We keep getting asked by battery pilot lines and labs for something to put the blue self-adhesive insulating film on aluminium-cased prismatic cells. They do it by hand now and get bubbles and crooked edges. I want a hand-worked bench machine, with no power supply, that holds the film roll, lays the film smoothly on one face of a cell and cuts it off. The operator turns the cell over for the other face and folds the margins by hand. The film has to lie flush with one end of the cell, with the spare width at the other end.

Cells are 55 to 65 by 80 to 90 mm and 12 to 18 mm thick, give or take half a millimetre within a batch, and weigh up to 2 kg. They arrive charged, up to 4.2 V, so keep them insulated from the frame, and let nothing with copper or zinc touch them. The film is 95 mm wide and about 0.1 mm thick, on 3 inch cores with a bore of 76.2 to 77.2 mm. Today's rolls are about 175 mm across, but the machine must also take 400 mm rolls and be rated for 50 kg. Film tension should be settable from 2 to 5 N. With today's roll on, it must stay within 1050 x 500 x 450 mm and under 40 kg. No push or pull should need more than 30 N. Fingers work right beside the cut, so the edge must be covered whenever nobody is cutting.

Reckon on 60 a year. It's a mid-priced product: it should feel solid, but it isn't a showpiece. We're a small jig and fixture shop, there's no money for production tooling, and one fitter builds each machine.

**Design reasoning**

## What the cell and the film demand

- The cell is live and loose. It needs an insulating seat, two edges to register on, and open access from above.
- Its thickness varies by 0.5 mm either way, so the pressing force must stay nearly even over that range.
- The adhesive faces down. Film therefore leaves the top of the roll and passes under a guide roller, and only its dry side touches rollers.
- After a cut, the new film end must wait where fingers can find it.
- Load cases: a 50 kg roll; a roller jammed by an oversize cell, taken as 250 N; a hand moving the pressing unit at about 0.5 m/s.

## Choosing what moves and what stays still

| Question | Chosen | Rejected, and why |
|---|---|---|
| Cell or roller moves? | A bridge carries the roller over a fixed cell | A moving table stopped from 0.5 m/s in 20 mm decelerates at 6 m/s². A loose cell with friction of 0.2 slides at 2 m/s². |
| How to press? | Rubber-covered roller | A wiper at 55 N and friction of 0.4 drags the film with 22 N, far over the 5 N tension limit. |
| How to cut? | Small blade drawn across | A full-width shear needs long ground edges kept in line. A hot wire needs power. |
| How to suit thickness? | Roller and knife on one adjustable head | Separate settings could disagree, and the blade has only 1 mm to spare below it. |
| Unwind bearings? | Open seats with a dry film | Ball bearings would drag less, but must be captured or lifted out with the shaft. |

## Seat, strip and head at one height

The platen is 38 mm of phenolic laminate. A locator 10 mm high sets one end of the cell, and the edge of a UHMW-PE cutting strip sets its side. Polyethylene lets the adhesive cling enough to be cut and then peel off.

The strip is set 0.5 mm above the cell. It and the head each move 3.5 mm down and 11 mm up from the 15 mm setting, which covers cells of 11.5 to 26 mm. At the lowest setting, with its float fully down, the roller still clears the locator by 0.5 mm.

## Keeping the pressure even

The roller is 30 mm across, in silicone on an aluminium tube. Its standing axle floats 1.5 mm either way under two springs. Each has a rate of 70,000 × 0.9⁴ / (8 × 5.5³ × 13) = 2.65 N/mm and is squeezed 34 − 24.5 = 9.5 mm, giving 25 N. With the roller's weight, the total is about 55 N. A cell 0.5 mm thick or thin changes it by under 3 N.

If an oversize cell uses up the float, the blocks push against two M6 adjusting screws beside the uprights, so the slot screws need not hold the load by friction. At 250 N the roller's tube sees 250 × 319 / (4 × 597) = 33 MPa; 6061-T6 yields at about 240.

## A blade that hides itself

The point lies 3 mm inside its holder, which a steel plate closes behind. Pressing the knob 8.5 mm puts the point 4 mm below the strip's surface, in a groove 5 mm deep. A spring lifts it again. The knife travels 318 mm and parks behind a guard at either end, clear of the film. A second groove, 12 mm along, matches the next hole of the home stops and leaves a longer tail.

## Carrying 50 kg, yet pulling lightly

The shaft's axis is 218 mm above the base, so a 400 mm roll clears it by 18 mm. Two cones centre the core. With cones and shaft the load is about 58 kg, or 285 N a side. Taken as a central load, the 29.9 mm shaft sees 285 × 197.5 / 2,624 = 21 MPa.

Today's spindle weighs about 10.4 kg. At an assumed friction of 0.15, film tension is 102 × 0.15 × 9.9 / 87 = 1.7 N. Sprung nylon pins on the journals add to that.

## What 60 a year allows

| Pieces | Material | Process and what it asks |
|---|---|---|
| Base | 6061-T6 | Milled, drilled and tapped from one zero; anodised |
| Posts, uprights, shoes, beam, bar, blocks, stops, knife holder | 6061-T6 | CNC milled; round inside corners, stock drill sizes; anodised, hard on holder and unwind posts |
| Platen, riser, locator | Phenolic laminate | Milled; sunk screw heads, deep threads |
| Cutting strip | UHMW-PE | Milled |
| Strip bracket | 6061-T6 | Sawn angle, slots milled |
| Unwind shaft, guide roller, axle | Stainless 303 | Turned and ground; shoulders and chamfers |
| Roller core, collars | 6061-T6 | Turned; collars then slit |
| Roller cover | Silicone | Vacuum cast on the core in a plain honed tube, drawn out endwise, so no seam |
| Cones | 11SMnPb30 | Turned, bore and taper in one chucking; nickel plated |
| Guards, blade slide | Stainless 304 | Laser cut and bent; inside radius of one thickness |
| Strike plates | Stainless 430 | Laser cut; magnetic, for the home magnets |
| Knife's back plate | Stainless 304 | Laser cut; a slot clears the tips of the blade screws |
| Rail end stops | Cast PA6 | Milled |
| Buffers | Polyurethane | Cut from sheet |
| Springs | Stainless 304 | Coiled |

Bought: size 15 rails with carriages, a miniature rail, bearings, blade, knobs, magnets, spring plungers, feet and screws.

## Building it square

1. Fit feet, rails, carriages and end stops to the base.
2. Fit platen, riser, bracket and strip.
3. Align and tighten the empty bridge on its carriages.
4. Build the head aside, slide it under the beam, and fit slot screws and adjusters.
5. Fit the knife, its back plate already on. Tighten the home stops with the blade over mid-groove, then add slider stops and guards.
6. Fit the guide roller with its collars and posts, then the unwind posts, drop in the loaded shaft, and screw in the spring plungers last.

## Check against the brief

| Target | Verdict |
|---|---|
| 1050 x 500 x 450 mm, today's roll | Met: 947 x 430 x 340 mm with the bridge at its far end. A 400 mm roll makes it about 1060 long and 453 high. |
| Under 40 kg | Estimated 36 kg with the roll; to be weighed |
| Cells 12 to 18 mm, ±0.5 mm | Met: setting covers 11.5 to 26 mm, float ±1.5 mm; the 150 x 250 mm platen seats 65 x 90 mm |
| Flush at one end | Met by layout: film edge and locator face share one line, with 5 to 15 mm spare at the other end; the collars let the film wander 0.5 mm either way; tracking to be tested |
| No bubbles | To be tested |
| Insulated; no copper or zinc touching | Met in normal use: the cell touches only laminate, polyethylene and film. A knife pressed over a cell would join it to the frame. |
| 3 inch cores | Met: taper runs from 65 to 95 mm |
| 400 mm, 50 kg rolls | Met: the roll clears the base by 18 mm and the shaft sees 21 MPa, against a yield of about 205. On a rigid base each foot at the roll's end carries 58 × (1/6 + 391 / (4 × 435)) + 26 / 6 = 27 kg, too much for a softer foot rated for 26 kg. The feet are therefore of 70 Shore rubber, rated for 40 kg: even if the end pair took the whole spindle and half the machine, each would carry 58 / 2 + 26 / 4 = 36 kg. Lifting in that 58 kg spindle needs a hoist, which has still to be chosen. |
| Tension 2 to 5 N | Partly missed: the least is 1.7 N on a full roll but about 2.8 N near the core, and 4.2 N with a 50 kg roll. The most is estimated at 3 to 5 N, and (226 + 74) × 0.15 × 9.9 / 200 = 2.2 N with a 400 mm roll of this film. The shaft must run in ball bearings after all, lifted out with it, against a brake settable from 2 × 0.0435 = 0.087 to 5 × 0.2 = 1 N·m. The brake's kind and size have still to be worked out: at the same friction of 0.15, the two nylon pins give at most 2 × 37 × 0.15 × 0.0099 = 0.11 N·m. |
| Under 30 N by hand | To be tested: climbing a 1 mm step takes 47 × 0.385 = 18 N, and 23 N for a thick cell, before seal drag |
| Bridge stopped from 0.5 m/s | Not shown: about 3.5 kg bring 0.44 J to buffers 2 mm thick, and only screw friction holds the home stops along the rails. The blow and the slip must be worked out before release. |
| Edge covered | Met by layout: at rest the holder covers the point in front and at the sides. The notch under the blade's window ends 0.8 mm short of the edge: parked, a guard stands before it; elsewhere the gap between blade and shield, 0.3 to 0.5 mm at the notch, keeps fingers out. With an open back the edge would lie only 3.1 mm deep, so a plate closes it; the plate's 4 mm slot for the screw tips ends 2.5 mm short of the edge. The opening left below is 3.9 mm wide. For slots up to 4 mm ISO 13857 asks 2 mm to the danger, which a point 0.5 mm inside would miss by 1.5 mm; it lies 3 mm inside. |
| Middle price | Not costed |

One weak spot I don't accept: the knife has no interlock. Pressed away from home, its point can score a cell. The blade slide needs a lock that only the home stops release. How stops fixed to the base can reach a knife that may stand anywhere along its 318 mm has still to be worked out.

Weak spots I accept:

- The steel cones are 5.8 kg of the spindle, and so raise the least tension until the ball bearings are in.
- The dry film in the seats wears and must be renewed, until the ball bearings replace it.
- Changing cell thickness means slackening eight slot screws and the strip's two, and setting the head and strip by hand.

The model that follows has neither the knife's lock nor the ball bearings and their brake yet. I'm holding its release for both and for the sums on the home stops' blow and slip, but for the lock above all.

design.py (build123d, millimetres) builds the pieces and their assembly, and ends with product, the parts list, where each made piece names the folder of its shop programs. Its other words: bodies: what moves as one, the first standing still; joins: how the copies of a body hold; joints: a tree, each at 0 in the pose drawn; after: joints that move first; holds_by: the pair that keeps a setting, or hand, or load; lifts_off: kept on by its weight, or free to be pulled out; stops: copies that meet at the end of a range; followers: pushed along until they touch; springs: their two ends; order: each copy with the way it comes from, and how far; show: about six seconds of the product at work; comes_out: pulls right out; in_place: wound, tied or threaded where it sits; carries: the load of its use; yearly: how many are made in a year; spec: the ratings, loads, sizes and flows of such a product; tools: tool points with their payload. Part 1 of 2:

FILE: design.py
"""Manual film wrapper for prismatic cells: unwinder, guide roller, platen, and a bridge with press roller and knife."""
from math import pi
from types import SimpleNamespace as Sizes

from build123d import *


# ISO metric coarse threads and their fasteners
PITCH = {2: 0.4, 3: 0.5, 4: 0.7, 5: 0.8, 6: 1, 8: 1.25, 10: 1.5}
TAP_DRILL = {3: 2.5, 4: 3.3, 5: 4.2, 6: 5, 8: 6.8, 10: 8.5}
CLEAR = {2: 2.4, 3: 3.4, 4: 4.5, 5: 5.5, 6: 6.6}
SINK = {3: 6, 4: 7.5, 5: 9.5}
HEAD = {3: 5.5, 4: 7, 5: 8.5, 6: 10, 10: 16}
KEY = {2: 1.8, 3: 2.5, 4: 3, 5: 4, 6: 5, 10: 8}
NUT, COUNTERSUNK = Sizes(m=6, flats=10, h=5.2), 2.24  # a countersunk head, in thread diameters
WASHER = {4: Sizes(bore=4.3, d=9, t=0.8), 5: Sizes(bore=5.3, d=10, t=1), 6: Sizes(bore=6.4, d=12, t=1.6)}
RUN_OUT = 3  # pitches of drilled hole under a blind thread
PIN_D, PIN_L, PIN_HOLE, PIN_PILOT, PIN_ROOM = 4, 12, 3.98, 3.8, 1  # ISO 2338 dowel, pressed into a reamed hole
ROOT_R = 2.5  # inside corners of posts and slider stops
POCKET_R = 2  # corners of pockets
PLAY, SLIDE_PLAY, END_PLAY = 0.06, 0.1, 0.5

# Base and rails
BASE_L, BASE_W, BASE_T, BASE_R = 900, 430, 15, 2
FOOT = Sizes(d=25, sole=21, h=20, plate=23, plate_t=2, thread=6, stud=8)
FOOT_X, FOOT_Y, FOOT_TAP = 435, 190, 9.5
DECK = FOOT.h + BASE_T
MAIN = Sizes(length=530, w=15, h=15, waist=11, pitch=60, holes=9, screw=4, sink=5.3, top=28, gap=4.3,
             wide=34, over=61.4, steel=39.4, seal=2.5, along=26, across=26, deep=5, ties=(24, 21))  # size 15 profile rail
CROSS = Sizes(length=370, w=15, h=10, waist=12.6, pitch=40, holes=9, screw=3, sink=4.5, top=16, gap=4,
              wide=32, over=42.1, steel=26.7, seal=1.5, along=20, across=25, deep=4, ties=(13, 12.8))  # miniature 15 profile rail
CAP_SCREW, CAP_GRIP, NIPPLE, NIPPLE_Z, NIPPLE_IN = 2, 3, 4, 22, 6
RAIL_X, RAIL_Y, BASE_TAP = -175, 197, 10
DATUM_SPAN, DATUM_PROUD = 424, 4
END_L, END_W, END_H, END_SPAN, END_SINK = 10, 28, 18, 18, 5
HOME_L, HOME_W, HOME_H, HOME_LEG, HOME_UNDER = 40, 30.5, 28, 11, 15.5
HOME_Y, HOME_SLOT_IN, HOME_SLOT, HOME_RECESS, HOME_SINK = 174, 6.5, 28, 8, 10
HOME_FIRST, HOME_PITCH, HOME_COUNT = 0, 12, 7
BUFFER_W, BUFFER_H, BUFFER_T, BUFFER_R = 15, 12, 2, 1
MAGNET_D, MAGNET_L, GLUE_PLAY = 10, 10, 0.1  # one behind each buffer; the two hold the bridge at home with 15 N
STRIKE_W, STRIKE_H, STRIKE_T, STRIKE_R = 31, 10, 3, 1

# Cell platform
PLATEN_X, PLATEN_L, PLATEN_W, PLATEN_T, PLATEN_WELL, PLATEN_SINK, LAMINATE_R = -181, 150, 250, 38, 11, 18, 1.5
PLATEN_HOLES = [(x, y) for x in (-60, 60) for y in (-108, 108)]
TABLE = DECK + PLATEN_T
LOCATOR_X, LOCATOR_Y, LOCATOR_L, LOCATOR_W, LOCATOR_H = 54, 56, 36, 14, 10
LOCATOR_LET_IN, LOCATOR_TAPS, LOCATOR_TAP, LOCATOR_SINK = 3, [(-10, 0), (10, 0)], 9, 22.5  # in a pocket, screwed from below

# Film holder: the film is rolled on to the cutting strip on both sides of the knife, and stays nipped there after the cut
RISER_X, RISER_L = -88, 30
RISER_HOLES = [(0, y) for y in (-90, 90)]
CELL_T, STRIP_OVER = 15, 0.5  # the strip is set a little over the cell's top, so the roller steps down on to the cell
STRIP_X, STRIP_L, STRIP_W, STRIP_T, STRIP_SINK = -67.5, 76, 130, 12, 5  # its edge is the cell's stop along the rails
GROOVE_W, GROOVE_DEEP, GROOVE_COUNT = 8, 5, 2  # one for each setting of the home stops: a short or a long tail of film
BRACKET_LEG, BRACKET_T, BRACKET_SPAN, BRACKET_DOWN, BRACKET_TAP = 35, 5, 90, 16.5, 16
STRIP_SCREW_XS, STRIP_SCREW_Y = (11, 29), 56  # outside the film
FILM_Z = TABLE + CELL_T + STRIP_OVER
BRACKET_X, BRACKET_Z = RISER_X + RISER_L / 2, FILM_Z - STRIP_T

# Bridge
BRIDGE_X, BRIDGE_L, INSIDE = -43, 40, 189  # INSIDE: half the room between the uprights
SHOE_W, SHOE_T, SHOE_SINK, TIE_SPAN, TIE_SINK, TIE_TAP = 36, 12, 4.2, 20, 5.4, 9
HEEL_SPAN, HEEL_IN, HEEL_TAP = 9, 4.5, 10  # screws up into the upright, between its slots
UPRIGHT_H, UPRIGHT_T, BEAM_T = 80, 12, 10
SLOT_UP, SLOT_SPAN, SLOT_L, RECESS_W, RECESS_DEEP = 37.5, 21, 50, 9.5, 5
SHOE_Z = DECK + MAIN.top
UPRIGHT_Z = SHOE_Z + SHOE_T
BEAM_Z = UPRIGHT_Z + UPRIGHT_H

# Roller head
SLEEVE_D, SLEEVE_L = 30, 240  # silicone of 50 Shore A, cured on the primed core in a seamless mould
CORE_D, CORE_BORE, CORE_L, AXLE_D = 20, 14, 324, 10  # the tube turns on a standing axle
PRESS_BEARING = Sizes(bore=8, d=16, w=5, ring=10.6)  # ISO 15, 688
GUIDE_BEARING = Sizes(bore=12, d=21, w=5, ring=14.9, shoulder=14)  # ISO 15, 6801
JOURNAL_OVER, SEAT_UNDER = 0.006, 0.01  # the ring that turns is tight: k5, N7
RING_PLAY, RING_FLOAT, SEAT_EDGE = 0.01, 0.2, 0.5  # the ring that stands slides: g6, H7
SHOULDER_L, RELIEF_D = 1, 18
BLOCK_T, BLOCK_REACH, BLOCK_TAP, BLOCK_CORNER = 25, 22, 10, 14
FLOAT, FLOAT_DEEP, AXLE_FLAT = 1.5, 13, 2  # the axle rises and falls in a slot of each block
NIP_SPRING = Sizes(wire=0.9, d=6.4, coils=13, free=34)  # 25 N on each flat of the axle
PLUG_M, PLUG_L, PLUG_IN = 8, 8, 8
CLAMP_SPAN, ADJUSTER_IN, ADJUSTER_L, ADJUSTER_PROUD = 28, 7, 40, 13
LIFT, DROP = (SLOT_L - CLAMP_SPAN) / 2, 3.5  # cells 11.5 to 26; the blocks land on the shoes with the roller clear of the locator
PRESS_Z = FILM_Z + SLEEVE_D / 2
BLOCK_LOW = PRESS_Z - UPRIGHT_Z - DROP
BLOCK_TOP = BEAM_Z + BEAM_T + ADJUSTER_PROUD - ADJUSTER_L - PRESS_Z
BLOCK_Y = INSIDE - BLOCK_T - SLIDE_PLAY / 2
NIP_FITTED = BLOCK_TOP - PLUG_L - AXLE_FLAT
FLAT_FROM, AXLE_END = BLOCK_Y + PLUG_IN - PLUG_M / 2, BLOCK_Y + FLOAT_DEEP - END_PLAY

# Cutter; heights count from the cross rail's middle
CROSS_Z, BAR_T, BAR_H, BAR_TOP, BAR_TAP = 142.5, 12, 50, 17.5, 8
BAR_SCREW_Y, BAR_SCREW_ZS, BAR_SINK = 172, (-14.5, -26.5), 4.4
BAR_X = BRIDGE_X - BLOCK_REACH - BAR_T  # the face that carries the cross rail
STOP_Y, STOP_L, STOP_W, STOP_T, STOP_ARM, STOP_REACH = 184, 36, 10, 10, 7, 16
STOP_HOLES = [(STOP_W / 2, y) for y in (20, 30)]
STOP_SCREW_OUT, STOP_SCREW_L = 10.5, 8
HOLDER_W, HOLDER_T, HOLDER_TOP, FLANGE_L, FLANGE_T = 34, 5, 29.5, 20, 13
PLUNGE, POINT_IN = 8.5, 3  # the blade lies inside the holder until the knob is pressed, then dips 4 through the film
SLIDE_W, SLIDE_T, SLIDE_L, SLIDE_ARM, KNOB_IN = 14, 3, 71, 18, 11  # it runs between holder and slider
BEND_RELIEF, BEND_RELIEF_L = 1, 7.5  # each edge of the slide is cut back where the bend swells it
RETURN_SPRING = Sizes(wire=0.4, d=3, coils=26, free=30.5)  # 3 to 7 N, in a window of the slide
LUG_W, LUG_H, LUG_TOP, RETURN_FITTED, RETURN_ROOM = 2.8, 4, -11, 24.5, 3.3  # the lug seats the spring and stops the slide
BLADE_W, BLADE_L, BLADE_T, BLADE_POINT, BLADE_BEVEL = 9, 27, 0.5, 6, 2
BLADE_HOLES = [(0, 16), (0, 23)]  # from the point
WINDOW_W, WINDOW_LOW, WINDOW_TOP, SHIELD_T = 9.6, -43, -15.5, 1.1  # the blade comes out here by its blunt end
SCREW_ROOM_W, SCREW_ROOM_LOW = 6.2, -45.3  # a notch under the window, for the lower blade screw's head when pressed
BACK_W, BACK_H, BACK_T, BACK_R, BACK_SLOT_W = 32, 34, 1, 1, 4  # closes the holder behind the edge
BACK_HOLES = [(-12, 0), (12, 0)]
GUARD_H, GUARD_END, GUARD_SIDE, GUARD_T, GUARD_R, GUARD_DROP, GUARD_SPAN = 80, 38, 52, 2, 2, 20, 21
HOLDER_X = BAR_X - CROSS.top
HOLDER_LOW = CROSS_Z - FILM_Z - FLOAT
POINT_Z = POINT_IN - HOLDER_LOW
BACK_Y = BACK_H / 2 - HOLDER_LOW
BACK_SLOT = [POINT_Z - BACK_Y + y for y in (BLADE_HOLES[0][1] - PLUNGE, BLADE_HOLES[1][1])]  # where the blade screws' tips run
CHANNEL_W, CHANNEL_DEEP, CHANNEL_END = SLIDE_W + 2 * SLIDE_PLAY, SLIDE_T + 2 * SLIDE_PLAY, HOLDER_TOP - SLIDE_L - PLUNGE
RETURN_DOWN = HOLDER_TOP - LUG_TOP - RETURN_FITTED  # from the slide's top to its window
PARK = STOP_Y - STOP_SCREW_L - HOLDER_W / 2

# Guide roller and unwinder
POST_Y = 190
GUIDE = Sizes(x=140, axis=86, h=99, w=27, t=12, foot=58, foot_h=12, corner=6, span=42, screw=5)
UNWIND = Sizes(x=391, axis=218, h=228, w=45, t=15, foot=80, foot_h=15, corner=4, span=63, screw=6)
GUIDE_D, GUIDE_JOURNAL, SHAFT_D, SEAT_D, SHAFT_PROUD, SHAFT_EDGE = 20, 10, 30, 20, 1, 0.5
SEAT_PLAY, LEAD_IN = 0.16, 1.5  # the journals run on a bonded PTFE film in the hard anodised seats
FILM_W, ROLL_D, ROLL_BORE, ROLL_CORE, PAPER_T = 95, 174, 77.2, 87, 0.3  # 3 inch core
FILM_Y = LOCATOR_Y - (LOCATOR_W + FILM_W) / 2  # flush with the cell's end at the locator; the margin folds over its other end
COLLAR_D, COLLAR_W, SLIT, NOTCH, COLLAR_SCREW_R, COLLAR_SEAT, COLLAR_TURN = 36, 10, 1.5, 2.5, 14, 4, 225
COLLAR_Y = FILM_W / 2 + END_PLAY
CONE_TIP, CONE_TAPER = 65, 45  # the taper centres a 3 inch core
CONE_D, CONE_RIM, NECK_D, NECK_L, HUB_D, HUB_L, CONE_EDGE = 95, 15, 60, 20, 50, 25, 1
CONE_L = CONE_TAPER + CONE_RIM + NECK_L + HUB_L
CONE_Y = FILM_W / 2 - CONE_TAPER * (ROLL_BORE - CONE_TIP) / (CONE_D - CONE_TIP)  # from the roll's middle to a cone's tip
CONE_KNOB_Z, CONE_SCREW_Z, CONE_SCREW_TURN = CONE_L - 11, CONE_L - HUB_L - NECK_L / 2, 60
CONE_TURNS, CONE_SCREW_L = (105, 100), 20
STUD_TIP, SCREW_TIP = Sizes(d=4, h=2), Sizes(d=5, h=2.5)  # brass, so that the shaft stays smooth
DRAG = Sizes(length=22, pin=2.7, pin_l=7, stroke=2.5, pressed=1.2)
DRAG_Y = POST_Y + UNWIND.t / 2

# Five-lobed knobs
CONE_KNOB = Sizes(d=50, h=30, hub=24, thread=8, stud=35)
PUSH_KNOB = Sizes(d=30, h=20, hub=16, thread=6, stud=10)
KNIFE_KNOB = Sizes(d=25, h=20, hub=14, thread=6, stud=12)
DRAG_KNOB = Sizes(d=32, h=16, hub=14, thread=6)

# Hole patterns, each in its own piece's plane
SIDES = (-1, 1)
FEET = [(x, s * FOOT_Y) for s in SIDES for x in (-FOOT_X, 0, FOOT_X)]
RAIL_HOLES = [(RAIL_X + (i - MAIN.holes // 2) * MAIN.pitch, s * RAIL_Y) for s in SIDES for i in range(MAIN.holes)]
DATUM_PINS = [(RAIL_X + e * DATUM_SPAN / 2, s * (RAIL_Y - (MAIN.w + PIN_D) / 2)) for s in SIDES for e in SIDES]
END_STOPS = [(RAIL_X + e * (MAIN.length + END_L) / 2, s * RAIL_Y) for s in SIDES for e in SIDES]
END_HOLES = [(0, s * END_SPAN / 2) for s in SIDES]
END_TAPS = [(x, y + v) for x, y in END_STOPS for _, v in END_HOLES]
HOME_TAPS = [(HOME_FIRST + i * HOME_PITCH, s * (HOME_Y + HOME_SLOT_IN)) for i in range(HOME_COUNT) for s in SIDES]
PLATEN_TAPS = [(PLATEN_X + x, y) for x, y in PLATEN_HOLES] + [(RISER_X + x, y) for x, y in RISER_HOLES]
MAGNET_SEATS = {e: (e * HOME_L / 2, HOME_Y - RAIL_Y, (HOME_H + HOME_UNDER) / 2) for e in SIDES}  # one for each side of the base
STRIKE_HOLES = [(s * MAIN.ties[0] / 2, 0) for s in SIDES]
RISER_TAPS = [(RISER_L / 2, FILM_Y + s * BRACKET_SPAN / 2, BRACKET_Z - BRACKET_DOWN - DECK) for s in SIDES]
BRACKET_SLOTS = [[(0, BRACKET_DOWN + move, s * BRACKET_SPAN / 2) for move in (-DROP, LIFT)] for s in SIDES]
BRACKET_TAPS = [(x, 0, s * STRIP_SCREW_Y) for s in SIDES for x in STRIP_SCREW_XS]
STRIP_HOLES = [(BRACKET_X + x - STRIP_X, y) for x, _, y in BRACKET_TAPS]
LOCATOR_HOLES = [(LOCATOR_X + x, LOCATOR_Y) for x, _ in LOCATOR_TAPS]
GUIDE_TAPS, UNWIND_TAPS = ([(p.x + e * p.span / 2, s * (POST_Y + p.t / 2)) for s in SIDES for e in SIDES] for p in (GUIDE, UNWIND))
CARRIAGE_HOLES, SLIDER_HOLES = ([(e * g.along / 2, s * g.across / 2) for s in SIDES for e in SIDES] for g in (MAIN, CROSS))
SHOE_TIES = [(e * HEEL_SPAN / 2, RAIL_Y - INSIDE - HEEL_IN) for e in SIDES]
HEEL_TAPS = [(x, 0, HEEL_IN) for x, _ in SHOE_TIES]
TOP_TAPS = [(e * TIE_SPAN / 2, UPRIGHT_H, UPRIGHT_T / 2) for e in SIDES]
BEAM_TIES = [(e * TIE_SPAN / 2, s * (INSIDE + UPRIGHT_T / 2)) for s in SIDES for e in SIDES]
ADJUSTERS = [(0, s * (INSIDE - ADJUSTER_IN)) for s in SIDES]
SLOTS = [(e * SLOT_SPAN / 2, SLOT_UP) for e in SIDES]
BLOCK_TAPS = [(x, UPRIGHT_Z + y + s * CLAMP_SPAN / 2 - PRESS_Z) for x, y in SLOTS for s in SIDES]
BLOCK_PLUG = (0, BLOCK_TOP, PLUG_IN)
BAR_HOLES = [(s * BAR_SCREW_Y, z) for s in SIDES for z in BAR_SCREW_ZS]
CROSS_HOLES = [((i - CROSS.holes // 2) * CROSS.pitch, 0) for i in range(CROSS.holes)]
STOP_TAPS = [(s * (STOP_Y - y), BAR_TOP, BAR_T - x) for s in SIDES for x, y in STOP_HOLES]
BLADE_TAPS = [(0, HOLDER_TOP - POINT_Z - y, 0) for _, y in BLADE_HOLES]
GUARD_HOLES = [s * GUARD_DROP + e * GUARD_SPAN / 2 for s in SIDES for e in SIDES]  # one pair for each end of the bar
GROOVES = [(HOLDER_X - SLIDE_PLAY - SLIDE_T - BLADE_T / 2 + i * HOME_PITCH - STRIP_X, 0) for i in range(GROOVE_COUNT)]
HOME_X = BRIDGE_X + MAIN.over / 2 + STRIKE_T + BUFFER_T + HOME_L / 2
STROKE = BRIDGE_X - MAIN.over / 2 - RAIL_X + MAIN.length / 2

ON = (Align.CENTER, Align.CENTER, Align.MIN)
UNDER = (Align.CENTER, Align.CENTER, Align.MAX)


def facing(normal, points):
    """Places on a face that looks along the normal."""
    return Locations(*[Plane(origin=Vector(p), z_dir=normal).location for p in points])


def on_top(z, points):
    return Locations(*[(x, y, z) for x, y in points])


def blind(d, depth):
    Cylinder(d / 2, depth, align=UNDER, mode=Mode.SUBTRACT)


def bore(d, depth, lead_in):
    blind(d, depth)
    Cone(d / 2, d / 2 + lead_in, lead_in, align=UNDER, mode=Mode.SUBTRACT)


def tapped(m, depth):
    blind(m, depth)
    blind(TAP_DRILL[m], depth + RUN_OUT * PITCH[m])


def sunk(m, depth):
    CounterBoreHole(CLEAR[m] / 2, SINK[m] / 2, depth)


def slab(length, width, thickness, corner):
    with BuildPart() as plate:
        with BuildSketch():
            RectangleRounded(length, width, corner)
        extrude(amount=thickness)
    return plate.part


def ring(d, bore, length):
    with BuildPart() as tube:
        Cylinder(d / 2, length, align=ON)
        Hole(bore / 2)
    return tube.part


def angle(x_leg, y_leg, t, width, radius=0):
    """An L about its outer corner; bent ones have an inside radius."""
    with BuildPart() as ell:
        with BuildSketch() as plan:
            Rectangle(x_leg, t, align=Align.MIN)
            Rectangle(t, y_leg, align=Align.MIN)
            if radius:
                fillet(plan.vertices().sort_by_distance((t, t))[0], radius)
                fillet(plan.vertices().sort_by_distance((0, 0))[0], radius + t)
        extrude(amount=width / 2, both=True)
    return ell.part


def make_base():
    with BuildPart() as base:
        add(slab(BASE_L, BASE_W, BASE_T, BASE_R))
        for m, points in ((3, END_TAPS), (4, RAIL_HOLES + HOME_TAPS)):
            with on_top(BASE_T, points):
                tapped(m, BASE_TAP)
        for m, points in ((5, PLATEN_TAPS + GUIDE_TAPS), (6, UNWIND_TAPS)):
            with on_top(BASE_T, points):
                Hole(m / 2)
        with on_top(BASE_T, DATUM_PINS):
            blind(PIN_HOLE, PIN_L - DATUM_PROUD)
            blind(PIN_PILOT, PIN_L - DATUM_PROUD + PIN_ROOM)
        with facing((0, 0, -1), FEET):
            tapped(FOOT.thread, FOOT_TAP)
    return base.part


def make_end_stop():
    with BuildPart() as stop:
        add(slab(END_L, END_W, END_H, 1))
        with on_top(END_H, END_HOLES):
            sunk(3, END_SINK)
    return stop.part


def make_home_stop():
    """Stands beside the rail and reaches over it."""
    with BuildPart() as stop:
        Box(HOME_L, HOME_W, HOME_H, align=(Align.CENTER, Align.MAX, Align.MIN))
        with Locations((0, -HOME_LEG)):
            Box(HOME_L, HOME_W, HOME_UNDER, align=(Align.CENTER, Align.MAX, Align.MIN), mode=Mode.SUBTRACT)
        for width, depth in ((HOME_RECESS, HOME_SINK), (CLEAR[4], HOME_H)):
            with BuildSketch(Plane.XY.offset(HOME_H)), Locations((0, -HOME_SLOT_IN)):
                SlotCenterToCenter(HOME_SLOT, width)
            extrude(amount=-depth, mode=Mode.SUBTRACT)
        for end, seat in MAGNET_SEATS.items():
            with facing((end, 0, 0), [seat]):
                blind(MAGNET_D + GLUE_PLAY, MAGNET_L)
    return stop.part


def make_buffer():
    return slab(BUFFER_W, BUFFER_H, BUFFER_T, BUFFER_R)


def make_strike_plate():
    """Covers the carriage's end seal, and is what the home magnet pulls on."""
    with BuildPart() as strike:
        add(slab(STRIKE_W, STRIKE_H, STRIKE_T, STRIKE_R))
        with on_top(STRIKE_T, STRIKE_HOLES):
            CounterSinkHole(CLEAR[CAP_SCREW] / 2, COUNTERSUNK * CAP_SCREW / 2, counter_sink_angle=90)
    return strike.part


def make_platen():
    with BuildPart() as platen:
        add(slab(PLATEN_L, PLATEN_W, PLATEN_T, LAMINATE_R))
        with on_top(PLATEN_T, PLATEN_HOLES):
            CounterBoreHole(CLEAR[5] / 2, PLATEN_WELL / 2, PLATEN_SINK)
        with Locations((LOCATOR_X, LOCATOR_Y, PLATEN_T - LOCATOR_LET_IN)):
            add(slab(LOCATOR_L + SLIDE_PLAY, LOCATOR_W + SLIDE_PLAY, LOCATOR_LET_IN, POCKET_R), mode=Mode.SUBTRACT)
        with facing((0, 0, -1), LOCATOR_HOLES):
            sunk(4, LOCATOR_SINK)
    return platen.part


def make_locator():
    with BuildPart() as locator:
        add(slab(LOCATOR_L, LOCATOR_W, LOCATOR_LET_IN + LOCATOR_H, POCKET_R))
        with facing((0, 0, -1), LOCATOR_TAPS):
            tapped(4, LOCATOR_TAP)
    return locator.part


def make_riser():
    with BuildPart() as riser:
        add(slab(RISER_L, PLATEN_W, PLATEN_T, LAMINATE_R))
        with on_top(PLATEN_T, RISER_HOLES):
            CounterBoreHole(CLEAR[5] / 2, PLATEN_WELL / 2, PLATEN_SINK)
        with facing((1, 0, 0), RISER_TAPS):
            tapped(5, BRACKET_TAP)
    return riser.part


def make_strip_bracket():
    """Its slots give the cutting strip the same range of height as the roller head."""
    with BuildPart() as bracket:
        add(angle(BRACKET_LEG, BRACKET_LEG, BRACKET_T, STRIP_W))
        with BuildSketch(Plane.YZ), Locations((BRACKET_DOWN + (LIFT - DROP) / 2, 0)), GridLocations(1, BRACKET_SPAN, 1, 2):
            SlotCenterToCenter(LIFT + DROP, CLEAR[5])
        extrude(amount=BRACKET_T, mode=Mode.SUBTRACT)
        with facing((0, -1, 0), BRACKET_TAPS):
            blind(4, BRACKET_T)
    return bracket.part


def make_cutting_strip():
    """The adhesive clings to polyethylene enough to be cut, and peels off it clean."""
    with BuildPart() as strip:
        add(slab(STRIP_L, STRIP_W, STRIP_T, LAMINATE_R))
        with on_top(STRIP_T, STRIP_HOLES):
            sunk(4, STRIP_SINK)
        with on_top(STRIP_T, GROOVES):
            Box(GROOVE_W, STRIP_W, GROOVE_DEEP, align=UNDER, mode=Mode.SUBTRACT)
    return strip.part


def make_shoe():
    with BuildPart() as shoe:
        Box(BRIDGE_L, SHOE_W, SHOE_T, align=ON)
        with on_top(SHOE_T, CARRIAGE_HOLES):  # size 15 carriage, 26 x 26
            sunk(4, SHOE_SINK)
        with facing((0, 0, -1), SHOE_TIES):
            sunk(4, SHOE_SINK)
    return shoe.part


def make_upright():
    with BuildPart() as upright:
        Box(BRIDGE_L, UPRIGHT_H, UPRIGHT_T, align=(Align.CENTER, Align.MIN, Align.MIN))
        for width, depth in ((RECESS_W, RECESS_DEEP), (CLEAR[4], UPRIGHT_T)):
            with BuildSketch(Plane.XY.offset(UPRIGHT_T)), Locations(*SLOTS):
                SlotCenterToCenter(SLOT_L, width, rotation=90)
            extrude(amount=-depth, mode=Mode.SUBTRACT)
        with facing((0, 1, 0), TOP_TAPS):
            tapped(5, TIE_TAP)
        with facing((0, -1, 0), HEEL_TAPS):
            tapped(4, HEEL_TAP)
    return upright.part


def make_beam():
    with BuildPart() as beam:
        Box(BRIDGE_L, 2 * (INSIDE + UPRIGHT_T), BEAM_T, align=ON)
        with on_top(BEAM_T, BEAM_TIES):
            sunk(5, TIE_SINK)
        with Locations(*ADJUSTERS):
            Hole(NUT.m / 2)
        Hole(PUSH_KNOB.thread / 2)
    return beam.part


def block_bar_taps(side):
    return [(side * BLOCK_REACH, CROSS_Z + z - PRESS_Z, BAR_SCREW_Y - BLOCK_Y) for z in BAR_SCREW_ZS]


def roller_block(side):
    """Carries one end of the press roller, and of the cross bar on the given side."""
    with BuildPart() as block:
        with BuildSketch() as outline:
            with Locations((side * (BLOCK_REACH - BRIDGE_L / 2) / 2, -BLOCK_LOW)):
                Rectangle(BLOCK_REACH + BRIDGE_L / 2, BLOCK_LOW + BLOCK_TOP, align=(Align.CENTER, Align.MIN))
            chamfer(outline.vertices().group_by(Axis.Y)[0], BLOCK_CORNER)
        extrude(amount=BLOCK_T)
        with BuildSketch():
            SlotCenterToCenter(2 * FLOAT, PRESS_BEARING.bore + SLIDE_PLAY, rotation=90)
        extrude(amount=FLOAT_DEEP, mode=Mode.SUBTRACT)
        with on_top(BLOCK_T, BLOCK_TAPS):
            tapped(4, BLOCK_TAP)
        with facing((side, 0, 0), block_bar_taps(side)):
            tapped(4, BLOCK_TAP)
        with facing((0, 1, 0), [BLOCK_PLUG]):
            blind(PLUG_M, BLOCK_TAP)
            blind(TAP_DRILL[PLUG_M], BLOCK_TOP)
    return block.part


def make_near_block():
    return roller_block(-1)


def make_far_block():
    return roller_block(1)


def stepped_shaft(steps):
    """Alike at both ends; each step is a diameter and how far it reaches from the middle."""
    with BuildPart() as shaft:
        for d, reach in steps:
            Cylinder(d / 2, 2 * reach)
        ends = shaft.edges().filter_by(GeomType.CIRCLE).sort_by(Axis.Z)
        chamfer([ends[0], ends[-1]], SHAFT_EDGE)
    return shaft.part


AXLE_STEPS = [(AXLE_D, CORE_L / 2 - PRESS_BEARING.w - RING_FLOAT), (PRESS_BEARING.bore - RING_PLAY, AXLE_END)]
GUIDE_STEPS = [(GUIDE_D - PLAY, POST_Y - SHOULDER_L), (GUIDE_BEARING.shoulder, POST_Y), (GUIDE_BEARING.bore + JOURNAL_OVER, POST_Y + GUIDE_JOURNAL)]
SHAFT_STEPS = [(SHAFT_D - SLIDE_PLAY, POST_Y - END_PLAY), (SEAT_D - SEAT_PLAY, POST_Y + UNWIND.t + SHAFT_PROUD)]


def make_roller_axle():
    with BuildPart() as axle:
        add(stepped_shaft(AXLE_STEPS))
        with Locations(*[(0, AXLE_FLAT, s * AXLE_END) for s in SIDES]):
            Box(AXLE_D, AXLE_D, 2 * (AXLE_END - FLAT_FROM), align=(Align.CENTER, Align.MIN, Align.CENTER), mode=Mode.SUBTRACT)
    return axle.part


def make_roller_core():
    with BuildPart() as core:
        Cylinder(CORE_D / 2, CORE_L)
        for end in SIDES:
            with facing((0, 0, end), [(0, 0, end * CORE_L / 2)]):
                bore(PRESS_BEARING.d - SEAT_UNDER, PRESS_BEARING.w, SEAT_EDGE)
        Hole(CORE_BORE / 2)
    return core.part


def make_guide_roller():
    return stepped_shaft(GUIDE_STEPS)


def make_unwind_shaft():
    with BuildPart() as shaft:
        add(stepped_shaft(SHAFT_STEPS))
        chamfer(shaft.edges().filter_by(GeomType.CIRCLE).group_by(SortBy.RADIUS)[-1], LEAD_IN)
    return shaft.part


def make_nip_spring():
    return ring(NIP_SPRING.d, NIP_SPRING.d - 2 * NIP_SPRING.wire, NIP_FITTED)


def make_return_spring():
    return ring(RETURN_SPRING.d, RETURN_SPRING.d - 2 * RETURN_SPRING.wire, RETURN_FITTED)


def make_roller_sleeve():
    return ring(SLEEVE_D, CORE_D, SLEEVE_L)


def guard_taps(end):
    return [(end * INSIDE, e * GUARD_SPAN / 2, BAR_T / 2) for e in SIDES]


def make_cross_bar():
    with BuildPart() as bar:
        with Locations((0, BAR_TOP)):
            Box(2 * INSIDE, BAR_H, BAR_T, align=(Align.CENTER, Align.MAX, Align.MIN))
        with Locations(*CROSS_HOLES):
            Hole(CROSS.screw / 2)
        with on_top(BAR_T, BAR_HOLES):
            sunk(4, BAR_SINK)
        with facing((0, 1, 0), STOP_TAPS):
            tapped(3, BAR_TAP)
        for end in SIDES:
            with facing((end, 0, 0), guard_taps(end)):
                tapped(4, BAR_TAP)
    return bar.part


def make_slider_stop():
    """Turned over, it serves the other end of the bar."""
    with BuildPart() as stop:
        with BuildSketch() as plan:
            Rectangle(STOP_W, STOP_L, align=Align.MIN)
            Rectangle(STOP_REACH, STOP_ARM, align=(Align.MAX, Align.MIN))
            fillet(plan.vertices().sort_by_distance((0, STOP_ARM))[0], ROOT_R)
        extrude(amount=STOP_T)
        with Locations(*STOP_HOLES):
            Hole(CLEAR[3] / 2)
        with facing((0, -1, 0), [(-STOP_SCREW_OUT, 0, STOP_T / 2)]):
            blind(4, STOP_ARM)
    return stop.part


def make_knife_holder():
    with BuildPart() as holder:
        with Locations((0, HOLDER_TOP, HOLDER_T)):
            Box(HOLDER_W, HOLDER_TOP + HOLDER_LOW, HOLDER_T, align=(Align.CENTER, Align.MAX, Align.MAX))
            Box(HOLDER_W, FLANGE_T, FLANGE_L, align=(Align.CENTER, Align.MAX, Align.MAX))
        for width, low, high, floor in ((CHANNEL_W, CHANNEL_END, HOLDER_TOP + FLANGE_T, CHANNEL_DEEP), (WINDOW_W, WINDOW_LOW, WINDOW_TOP, HOLDER_T),
                                        (SCREW_ROOM_W, SCREW_ROOM_LOW, WINDOW_LOW + SCREW_ROOM_W, HOLDER_T)):
            with BuildSketch(Plane.XY.offset(floor)), Locations((0, (low + high) / 2)):
                RectangleRounded(width, high - low, POCKET_R)
            extrude(amount=-FLANGE_L, mode=Mode.SUBTRACT)
        with Locations((0, WINDOW_LOW, HOLDER_T - SHIELD_T)):  # the point lies behind a shield
            Box(WINDOW_W, BLADE_L, HOLDER_T, align=UNDER, mode=Mode.SUBTRACT)
        with Locations((0, LUG_TOP)):
            Box(LUG_W, LUG_H, CHANNEL_DEEP, align=(Align.CENTER, Align.MAX, Align.MIN))
        with Locations(*SLIDER_HOLES):
            Hole(CLEAR[3] / 2)
        with Locations(*[(x, BACK_Y) for x, _ in BACK_HOLES]):
            Hole(3 / 2)
    return holder.part


def make_back_plate():
    """Closes the holder behind the edge; the tips of the blade screws run in its slot."""
    low, high = BACK_SLOT
    with BuildPart() as plate:
        add(slab(BACK_W, BACK_H, BACK_T, BACK_R))
        with BuildSketch(), Locations((0, (low + high) / 2)):
            SlotCenterToCenter(high - low, BACK_SLOT_W, rotation=90)
        extrude(amount=BACK_T, mode=Mode.SUBTRACT)
        with Locations(*BACK_HOLES):
            Hole(CLEAR[3] / 2)
    return plate.part


def make_blade_slide():
    """Reaches from the knob, over the slider, down to the blade."""
    with BuildPart() as slide:
        add(angle(SLIDE_ARM, SLIDE_L, SLIDE_T, SLIDE_W, SLIDE_T))
        chamfer(slide.edges().filter_by(Axis.X).group_by(Axis.Y)[-1], POCKET_R)
        with Locations(*[(0, 0, s * SLIDE_W / 2) for s in SIDES]):
            Box(BEND_RELIEF_L, BEND_RELIEF_L, 2 * BEND_RELIEF, align=(Align.MIN, Align.MIN, Align.CENTER), mode=Mode.SUBTRACT)
        with Locations((0, RETURN_DOWN)):
            Box(SLIDE_T, RETURN_FITTED + LUG_H, RETURN_ROOM, align=(Align.MIN, Align.MIN, Align.CENTER), mode=Mode.SUBTRACT)
        with facing((0, -1, 0), [(KNOB_IN, 0, 0)]):
            blind(KNIFE_KNOB.thread, SLIDE_T)
        with facing((-1, 0, 0), BLADE_TAPS):
            blind(3, SLIDE_T)
    return slide.part


def make_guard():
    with BuildPart() as guard:
        add(angle(GUARD_END, GUARD_SIDE, GUARD_T, GUARD_H, GUARD_R))
        with facing((0, -1, 0), [(GUARD_END - BAR_T / 2, 0, z) for z in GUARD_HOLES]):
            Hole(CLEAR[4] / 2)
    return guard.part


def post(p):
    """An inverted T with a screw hole in each toe."""
    with BuildPart() as tee:
        with BuildSketch() as outline:
            Rectangle(p.foot, p.foot_h, align=(Align.CENTER, Align.MIN))
            Rectangle(p.w, p.h, align=(Align.CENTER, Align.MIN))
            chamfer(outline.vertices().group_by(Axis.Y)[-1], p.corner)
            fillet(outline.vertices().sort_by_distance((0, p.foot_h))[:2], ROOT_R)
        extrude(amount=p.t)
        with facing((0, -1, 0), toe_holes(p)):
            Hole(CLEAR[p.screw] / 2)
    return tee.part


def toe_holes(p):
    return [(e * p.span / 2, 0, p.t / 2) for e in SIDES]


def make_guide_post():
    with BuildPart() as guide:
        add(post(GUIDE))
        with facing((0, 0, -1), [(0, GUIDE.axis)]):
            bore(GUIDE_BEARING.d + RING_PLAY, GUIDE_BEARING.w + RING_FLOAT, SEAT_EDGE)
            Hole(RELIEF_D / 2)
    return guide.part


def make_unwind_post():
    with BuildPart() as unwind:
        add(post(UNWIND))
        with BuildSketch():  # the open seat
            SlotCenterPoint((0, UNWIND.h), (0, UNWIND.axis), SEAT_D)
        extrude(amount=UNWIND.t, mode=Mode.SUBTRACT)
        with facing((-1, 0, 0), [(-UNWIND.w / 2, UNWIND.axis, UNWIND.t / 2)]):
            blind(DRAG_KNOB.thread, UNWIND.w / 2)
    return unwind.part


def make_collar():
    with BuildPart() as collar:
        add(ring(COLLAR_D, GUIDE_D, COLLAR_W))
        with Locations((-GUIDE_D / 2 - NOTCH, 0)):  # the slit runs on into the far wall as a hinge
            Box(COLLAR_D, SLIT, COLLAR_W, align=(Align.MIN, Align.CENTER, Align.MIN), mode=Mode.SUBTRACT)
        with BuildSketch(Plane.XZ.offset(-COLLAR_SEAT)):  # seat of the clamp screw
            SlotCenterPoint((COLLAR_D / 2, COLLAR_W / 2), (COLLAR_SCREW_R, COLLAR_W / 2), SINK[3])
        extrude(amount=-COLLAR_D / 2, mode=Mode.SUBTRACT)
        with facing((0, 1, 0), [(COLLAR_SCREW_R, COLLAR_D / 2, COLLAR_W / 2)]):
            blind(CLEAR[3], COLLAR_D / 2)
            blind(3, COLLAR_D)
    return collar.part


CONE_PROFILE = [(CONE_TIP / 2, 0), (CONE_D / 2, CONE_TAPER),
                (CONE_D / 2, CONE_TAPER + CONE_RIM - CONE_EDGE), (CONE_D / 2 - CONE_EDGE, CONE_TAPER + CONE_RIM),
                (NECK_D / 2, CONE_TAPER + CONE_RIM), (NECK_D / 2, CONE_L - HUB_L - CONE_EDGE), (NECK_D / 2 - CONE_EDGE, CONE_L - HUB_L),
                (HUB_D / 2, CONE_L - HUB_L), (HUB_D / 2, CONE_L - CONE_EDGE), (HUB_D / 2 - CONE_EDGE, CONE_L)]


def make_cone():
    with BuildPart() as cone:
        with BuildSketch(Plane.XZ):
            Polygon((SHAFT_D / 2, 0), *CONE_PROFILE, (SHAFT_D / 2, CONE_L), align=None)
        revolve(axis=Axis.Z)
        chamfer(cone.edges().filter_by(GeomType.CIRCLE).group_by(SortBy.RADIUS)[0], LEAD_IN)
        for m, turn, z in ((CONE_KNOB.thread, 0, CONE_KNOB_Z), (10, CONE_SCREW_TURN, CONE_SCREW_Z)):
            with Locations(radial(turn, NECK_D / 2, z)):
                blind(m, NECK_D / 2)
    return cone.part


def radial(turn, r, z):
    return Rot(0, 0, turn) * Pos(r, 0, z) * Rot(0, 90, 0)


# Bought parts
def hexagon(z, flats, depth):
    with BuildPart() as key:
        with BuildSketch(Plane.XY.offset(z)):
            RegularPolygon(flats / 2, 6, major_radius=False)
        extrude(amount=-depth)
    return key.part


def make_cap_screw(m, length):
    with BuildPart() as screw:
        Cylinder(HEAD[m] / 2, m, align=ON)
        chamfer(screw.edges().sort_by(Axis.Z)[-1], m / 10)
        Cylinder(m / 2, length, align=UNDER)
        add(hexagon(m, KEY[m], 0.55 * m), mode=Mode.SUBTRACT)
    return screw.part


def make_button_screw(m, length):
    with BuildPart() as screw:
        Cylinder(0.95 * m, 0.55 * m, align=ON)
        fillet(screw.edges().sort_by(Axis.Z)[-1], 0.5 * m)
        Cylinder(m / 2, length, align=UNDER)
        add(hexagon(0.55 * m, KEY[m] - 0.5, m / 3), mode=Mode.SUBTRACT)
    return screw.part


def make_countersunk_screw(m, length):
    with BuildPart() as screw:
        Cone(m / 2, COUNTERSUNK * m / 2, (COUNTERSUNK - 1) * m / 2, align=UNDER)
        Cylinder(m / 2, length, align=UNDER)
        add(hexagon(0, KEY[m] - 0.5, m / 3), mode=Mode.SUBTRACT)
    return screw.part


def make_set_screw(m, length):
    with BuildPart() as screw:
        Cylinder(m / 2, length, align=UNDER)
        add(hexagon(0, m / 2, m / 2), mode=Mode.SUBTRACT)
    return screw.part


def make_nut():
    with BuildPart() as nut:
        add(hexagon(NUT.h, NUT.flats, NUT.h))
        Hole(NUT.m / 2)
    return nut.part


def make_washer(m):
    return ring(WASHER[m].d, WASHER[m].bore, WASHER[m].t)


def make_pin(d, length):
    with BuildPart() as pin:
        Cylinder(d / 2, length, align=ON)
    return pin.part


def make_inner_ring(b):
    return ring(b.ring, b.bore, b.w)


def make_outer_ring(b):
    return ring(b.d, b.ring + 0.1, b.w)


def rail_bar(g, play):
    w, n = g.w / 2 + play, g.waist / 2 + play
    with BuildPart() as bar:
        with BuildSketch(Plane.YZ):
            Polygon((0, 0), (w, 0), (w, 0.45 * g.h), (n, 0.58 * g.h), (n, 0.68 * g.h), (w, 0.8 * g.h),
                    (w, 0.95 * g.h + play), (w - 0.05 * g.h, g.h + play), (0, g.h + play), align=None)
            mirror(about=Plane.YZ)
        extrude(amount=g.length / 2, both=True)
    return bar.part


def make_rail(g):
    with BuildPart() as rail:
        add(rail_bar(g, 0))
        with Locations((0, 0, g.h)), GridLocations(g.pitch, 1, g.holes, 1):
            sunk(g.screw, g.sink)
    return rail.part


def cap_screws(g, x):
    span, z = g.ties
    return [(x, s * span / 2, z) for s in SIDES]


def cap_length(g):
    return (g.over - g.steel) / 2 - g.seal


def cap_screw_length(g):
    return g.seal + cap_length(g) + CAP_GRIP


def saddle(g, length, inset):
    """A length of a carriage's section, astride its rail."""
    with BuildPart() as block:
        with Locations((0, 0, g.gap)):
            Box(length, g.wide - 2 * inset, g.top - g.gap - inset, align=ON)
        chamfer(block.edges().filter_by(Axis.X).group_by(Axis.Z)[-1], 0.5)
        add(rail_bar(g, 0.05), mode=Mode.SUBTRACT)
        with facing((1, 0, 0), cap_screws(g, 0)):
            Hole(CAP_SCREW / 2)
        if g is MAIN and inset:
            with facing((1, 0, 0), [(0, 0, NIPPLE_Z)]):
                Hole(NIPPLE / 2)
    return block.part


def make_carriage(g):
    with BuildPart() as carriage:
        add(saddle(g, g.steel, 0))
        with Locations((0, 0, g.top)), GridLocations(g.along, g.across, 2, 2):
            blind(g.screw, g.deep)
    return carriage.part


def make_return_cap(g):
    with BuildPart() as cap:
        add(saddle(g, cap_length(g), 0.5))
        for s in SIDES:  # blanked side grease ports
            with facing((0, s, 0), [(0, s * g.wide / 2, 0.8 * g.top)]):
                blind(2, 2)
    return cap.part


def make_end_seal(g):
    return saddle(g, g.seal, 0.8)


def make_nipple():
    with BuildPart() as nipple:
        Cylinder(NIPPLE / 2, NIPPLE_IN, align=UNDER)
        add(hexagon(2, 6, 2))
        with Locations((0, 0, 3.5)):
            Sphere(2.5)
    return nipple.part


def make_knob(k):
    with BuildPart() as knob:
        with BuildSketch(Plane.XY.offset(0.45 * k.h)) as star:
            Circle(k.d / 2)
            with PolarLocations(0.68 * k.d, 5):
                Circle(0.3 * k.d, mode=Mode.SUBTRACT)
            fillet(star.vertices(), 0.06 * k.d)
        extrude(amount=k.h)
        with Locations((0, 0, k.h - 1.6 * k.d)):
            Sphere(1.6 * k.d, rotation=(0, 90, 0), mode=Mode.INTERSECT)
        fillet(knob.faces().filter_by(GeomType.SPHERE).edges(), 0.03 * k.d)
        Cylinder(k.hub / 2, k.h / 2, align=ON)
        Cylinder(k.thread / 2, k.h / 2, align=ON, mode=Mode.SUBTRACT)
    return knob.part


def make_stud(k):
    with BuildPart() as stud:
        with Locations((0, 0, -k.stud)):
            Cylinder(k.thread / 2, k.stud + k.h / 2, align=ON)
    return stud.part


def make_plunger(screw):
    """A hollow screw with a spring inside, behind its pin."""
    with BuildPart() as plunger:
        add(screw)
        with facing((0, 0, -1), [(0, 0, -DRAG.length)]):
            blind(DRAG.pin + SLIDE_PLAY, 2 * DRAG.pin_l)
    return plunger.part


def make_blade():
    """Two bevelled edges meet in a point, so it cuts either way."""
    with BuildPart() as blade:
        for z, back in ((0, 0), (BLADE_T, BLADE_BEVEL)):
            with BuildSketch(Plane.XY.offset(z)):
                Polygon((0, back), (BLADE_W / 2, BLADE_POINT + back), (BLADE_W / 2, BLADE_L),
                        (-BLADE_W / 2, BLADE_L), (-BLADE_W / 2, BLADE_POINT + back), align=None)
        loft(ruled=True)
        with Locations(*BLADE_HOLES):
            Hole(CLEAR[3] / 2)
    return blade.part


def make_foot():
    with BuildPart() as foot:
        Cone(FOOT.sole / 2, FOOT.d / 2, FOOT.h, align=UNDER)
        fillet(foot.edges().group_by(Axis.Z)[0], 0.06 * FOOT.d)
        blind(FOOT.plate, FOOT.plate_t)
    return foot.part


def make_foot_stud():
    with BuildPart() as stud:
        Cylinder(FOOT.plate / 2, FOOT.plate_t, align=UNDER)
        Cylinder(FOOT.thread / 2, FOOT.stud, align=ON)
    return stud.part


# Places
STAND, HANG, FLIP = Rot(90, 0, 0), Rot(-90, 0, 0), Rot(180, 0, 0)
LEFT = Plane(origin=(0, 0, 0), x_dir=(0, -1, 0), z_dir=(-1, 0, 0)).location  # z toward the platen's end, y up


def pair(x, y, z):
    """A place on the near side, and the same turned half round on the far side."""
    return [Pos(x, -y, z), Pos(x, y, z) * Rot(0, 0, 180)]


def standing(x, y, z):
    """Such a pair with z pointing outward and y up."""
    return [p * STAND for p in pair(x, y, z)]


def copies(part, points, z, frames=(Location(),)):
    return [f * Pos(x, y, z) * part for f in frames for x, y in points]


def cap_places(g):
    return [(e * (g.over + g.steel - 2 * g.seal) / 4, 0) for e in SIDES]


def seal_places(g):
    return [(e * (g.over - g.seal) / 2, 0) for e in SIDES]


def cap_screw_copies(g, frames, ends=SIDES):
    screw = make_button_screw(CAP_SCREW, cap_screw_length(g))
    return [f * Pos(p) * Rot(0, 90 * e, 0) * screw for f in frames for e in ends for p in cap_screws(g, e * g.over / 2)]


if __name__ == "__main__":
    carriages = [Pos(BRIDGE_X, s * RAIL_Y, DECK) for s in SIDES]
    strikes = [c * Pos(MAIN.over / 2, 0, MAIN.ties[1]) * LEFT * FLIP for c in carriages]
    buffers = [Pos(HOME_X - HOME_L / 2, s * RAIL_Y, DECK + (HOME_H + HOME_UNDER) / 2) * LEFT for s in SIDES]
    strip = Pos(STRIP_X, FILM_Y, BRACKET_Z)
    bracket_seats = [Pos(RISER_X + BRACKET_T, 0, DECK) * Pos(p) * LEFT * FLIP for p in RISER_TAPS]
    shoes = pair(BRIDGE_X, RAIL_Y, SHOE_Z)
    blocks = standing(BRIDGE_X, BLOCK_Y, PRESS_Z)
    recesses = standing(BRIDGE_X, INSIDE + UPRIGHT_T - RECESS_DEEP, PRESS_Z)
    plugs = [b * Pos(BLOCK_PLUG) * HANG for b in blocks]
    press_seats = standing(BRIDGE_X, CORE_L / 2 - PRESS_BEARING.w, PRESS_Z)
    beam = Pos(BRIDGE_X, 0, BEAM_Z)
    bar = Pos(BAR_X + BAR_T, 0, CROSS_Z) * LEFT
    slider = Pos(BAR_X, PARK, CROSS_Z) * LEFT
    holder = slider * Pos(0, 0, CROSS.top)
    slide = Pos(HOLDER_X - SLIDE_PLAY - SLIDE_T, PARK, CROSS_Z + HOLDER_TOP)
    blade = holder * Pos(0, POINT_Z, SLIDE_PLAY + SLIDE_T)
    back_plate = holder * Pos(0, BACK_Y, -BACK_T)
    knife_knob = slide * Pos(KNOB_IN, 0, KNIFE_KNOB.stud - SLIDE_T) * Rot(0, 0, -90)
    stops = [Pos(BAR_X, -STOP_Y, CROSS_Z + BAR_TOP), Pos(BAR_X, STOP_Y, CROSS_Z + BAR_TOP + STOP_T) * FLIP]
    guards = [Pos(BAR_X + BAR_T - GUARD_END, 0, CROSS_Z - GUARD_DROP) * turn * Pos(0, -INSIDE - GUARD_T) for turn in (Location(), FLIP)]
    guide_seats = standing(GUIDE.x, POST_Y, DECK + GUIDE.axis)
    collars = [Pos(GUIDE.x, y, DECK + GUIDE.axis) * STAND * Rot(0, 0, COLLAR_TURN) for y in (FILM_Y - COLLAR_Y, FILM_Y + COLLAR_Y + COLLAR_W)]
    spindle = Pos(UNWIND.x, 0, DECK + UNWIND.axis)
    roll = spindle * Pos(0, FILM_Y + FILM_W / 2) * STAND
    cones = [spindle * Pos(0, FILM_Y) * p * Rot(0, 0, turn) for p, turn in zip(standing(0, CONE_Y, 0), CONE_TURNS)]
    knob_tips = [c * radial(0, (SHAFT_D - SLIDE_PLAY) / 2, CONE_KNOB_Z) for c in cones]
    screw_tips = [c * radial(CONE_SCREW_TURN, (SHAFT_D - SLIDE_PLAY) / 2, CONE_SCREW_Z) for c in cones]
    cone_knobs = [p * Pos(0, 0, STUD_TIP.h + CONE_KNOB.stud) for p in knob_tips]
    drags = [spindle * Pos(-(SEAT_D - SEAT_PLAY) / 2, s * DRAG_Y) * LEFT for s in SIDES]
    plungers = [p * Pos(0, 0, DRAG.stroke - DRAG.pressed + DRAG.length) for p in drags]

    assembly = Compound(children=[
        Pos(0, 0, FOOT.h) * make_base(),  # Base-1
        *copies(make_foot(), FEET, FOOT.h),  # Foot
        *copies(make_foot_stud(), FEET, FOOT.h),  # Foot stud
        *copies(make_pin(PIN_D, PIN_L), DATUM_PINS, DECK + DATUM_PROUD - PIN_L),  # Datum pin
        *copies(make_rail(MAIN), [(RAIL_X, s * RAIL_Y) for s in SIDES], DECK),  # Rail
        *copies(make_cap_screw(4, 16), RAIL_HOLES, DECK + MAIN.h - MAIN.sink),  # Rail screw
        *[c * make_carriage(MAIN) for c in carriages],  # Carriage
        *copies(make_return_cap(MAIN), cap_places(MAIN), 0, carriages),  # Carriage cap
        *copies(make_end_seal(MAIN), seal_places(MAIN), 0, carriages),  # Carriage wiper
        *cap_screw_copies(MAIN, carriages, [-1]),  # Carriage screw
        *[p * make_strike_plate() for p in strikes],  # Strike plate
        *copies(make_countersunk_screw(CAP_SCREW, 18), STRIKE_HOLES, STRIKE_T, strikes),  # Strike screw
        *[c * Pos(-MAIN.over / 2, 0, NIPPLE_Z) * LEFT * make_nipple() for c in carriages],  # Grease nipple
        *copies(make_end_stop(), END_STOPS, DECK),  # End stop
        *copies(make_cap_screw(3, 20), END_TAPS, DECK + END_H - END_SINK),  # End stop screw
        *[p * make_home_stop() for p in pair(HOME_X, HOME_Y, DECK)],  # Home stop
        *copies(make_cap_screw(4, 25), HOME_TAPS[:2] + HOME_TAPS[4:6], DECK + HOME_H - HOME_SINK),  # Home stop screw
        *[p * FLIP * make_pin(MAGNET_D, MAGNET_L) for p in buffers],  # Home magnet
        *[p * make_buffer() for p in buffers],  # Buffer
        Pos(PLATEN_X, 0, DECK) * make_platen(),  # Platen-1
        Pos(RISER_X, 0, DECK) * make_riser(),  # Riser-1
        Pos(BRACKET_X, FILM_Y, BRACKET_Z) * HANG * make_strip_bracket(),  # Strip bracket-1
        *[p * make_washer(5) for p in bracket_seats],  # Bracket washer
        *copies(make_cap_screw(5, 20), [(0, 0)], WASHER[5].t, bracket_seats),  # Bracket screw
        strip * make_cutting_strip(),  # Cutting strip-1
        *copies(make_cap_screw(4, 12), STRIP_HOLES, STRIP_T - STRIP_SINK, [strip]),  # Strip screw
        *copies(make_washer(5), PLATEN_TAPS, TABLE - PLATEN_SINK),  # Platen washer
        *copies(make_cap_screw(5, 30), PLATEN_TAPS, TABLE - PLATEN_SINK + WASHER[5].t),  # Platen screw
        *copies(FLIP * make_cap_screw(4, 20), LOCATOR_HOLES, DECK + LOCATOR_SINK, [Pos(PLATEN_X, 0)]),  # Locator screw
        Pos(PLATEN_X + LOCATOR_X, LOCATOR_Y, TABLE - LOCATOR_LET_IN) * make_locator(),  # Locator-1
        *[p * make_shoe() for p in shoes],  # Shoe
        *copies(make_cap_screw(4, 12), CARRIAGE_HOLES, SHOE_T - SHOE_SINK, shoes),  # Shoe screw
        *[p * make_upright() for p in standing(BRIDGE_X, INSIDE, UPRIGHT_Z)],  # Upright
        *copies(FLIP * make_cap_screw(4, 16), SHOE_TIES, SHOE_SINK, shoes),  # Upright screw
        beam * make_beam(),  # Beam-1
        *copies(make_cap_screw(5, 12), BEAM_TIES, BEAM_T - TIE_SINK, [beam]),  # Beam screw
        beam * Pos(0, 0, BEAM_T) * Rot(0, 0, 25) * make_knob(PUSH_KNOB),  # Push knob-1
        beam * Pos(0, 0, BEAM_T) * make_stud(PUSH_KNOB),  # Push stud-1
        blocks[0] * make_near_block(),  # Near block-1
        blocks[1] * make_far_block(),  # Far block-1
        *copies(make_washer(4), BLOCK_TAPS, 0, recesses),  # Slot washer
        *copies(make_cap_screw(4, 16), BLOCK_TAPS, WASHER[4].t, recesses),  # Slot screw
        *copies(make_cap_screw(6, ADJUSTER_L), ADJUSTERS, BEAM_T + ADJUSTER_PROUD, [beam]),  # Adjusting screw
        *copies(make_nut(), ADJUSTERS, BEAM_T, [beam]),  # Lock nut
        *[p * make_set_screw(PLUG_M, PLUG_L) for p in plugs],  # Spring plug

        *[p * Pos(0, 0, -PLUG_L - NIP_FITTED) * make_nip_spring() for p in plugs],  # Nip spring
        *[p * make_outer_ring(PRESS_BEARING) for p in press_seats],  # Press bearing outer
        *[p * make_inner_ring(PRESS_BEARING) for p in press_seats],  # Press bearing inner
        Pos(BRIDGE_X, 0, PRESS_Z) * STAND * make_roller_axle(),  # Roller axle-1
        Pos(BRIDGE_X, 0, PRESS_Z) * STAND * make_roller_core(),  # Roller core-1
        Pos(BRIDGE_X, SLEEVE_L / 2, PRESS_Z) * STAND * make_roller_sleeve(),  # Roller sleeve-1
        bar * make_cross_bar(),  # Cross bar-1
        *copies(make_cap_screw(4, 16), BAR_HOLES, BAR_T - BAR_SINK, [bar]),  # Bar screw
        bar * Pos(0, 0, BAR_T) * make_rail(CROSS),  # Cross rail-1
        *copies(make_cap_screw(3, 12), CROSS_HOLES, BAR_T + CROSS.h - CROSS.sink, [bar]),  # Cross rail screw
        slider * make_carriage(CROSS),  # Slider-1
        *copies(make_return_cap(CROSS), cap_places(CROSS), 0, [slider]),  # Slider cap
        *copies(make_end_seal(CROSS), seal_places(CROSS), 0, [slider]),  # Slider wiper
        *cap_screw_copies(CROSS, [slider]),  # Slider screw
        holder * make_knife_holder(),  # Knife holder-1
        *copies(make_button_screw(3, 8), SLIDER_HOLES, HOLDER_T, [holder]),  # Holder screw
        back_plate * make_back_plate(),  # Back plate-1
        *copies(FLIP * make_button_screw(3, 6), BACK_HOLES, 0, [back_plate]),  # Back screw
        slide * HANG * make_blade_slide(),  # Blade slide-1
        holder * Pos(0, LUG_TOP, CHANNEL_DEEP / 2) * HANG * make_return_spring(),  # Return spring-1
        blade * make_blade(),  # Blade-1
        *copies(make_button_screw(3, 4), BLADE_HOLES, BLADE_T, [blade]),  # Blade screw
        slide * Pos(KNOB_IN, 0) * Rot(0, 0, 90) * make_nut(),  # Knob nut-1
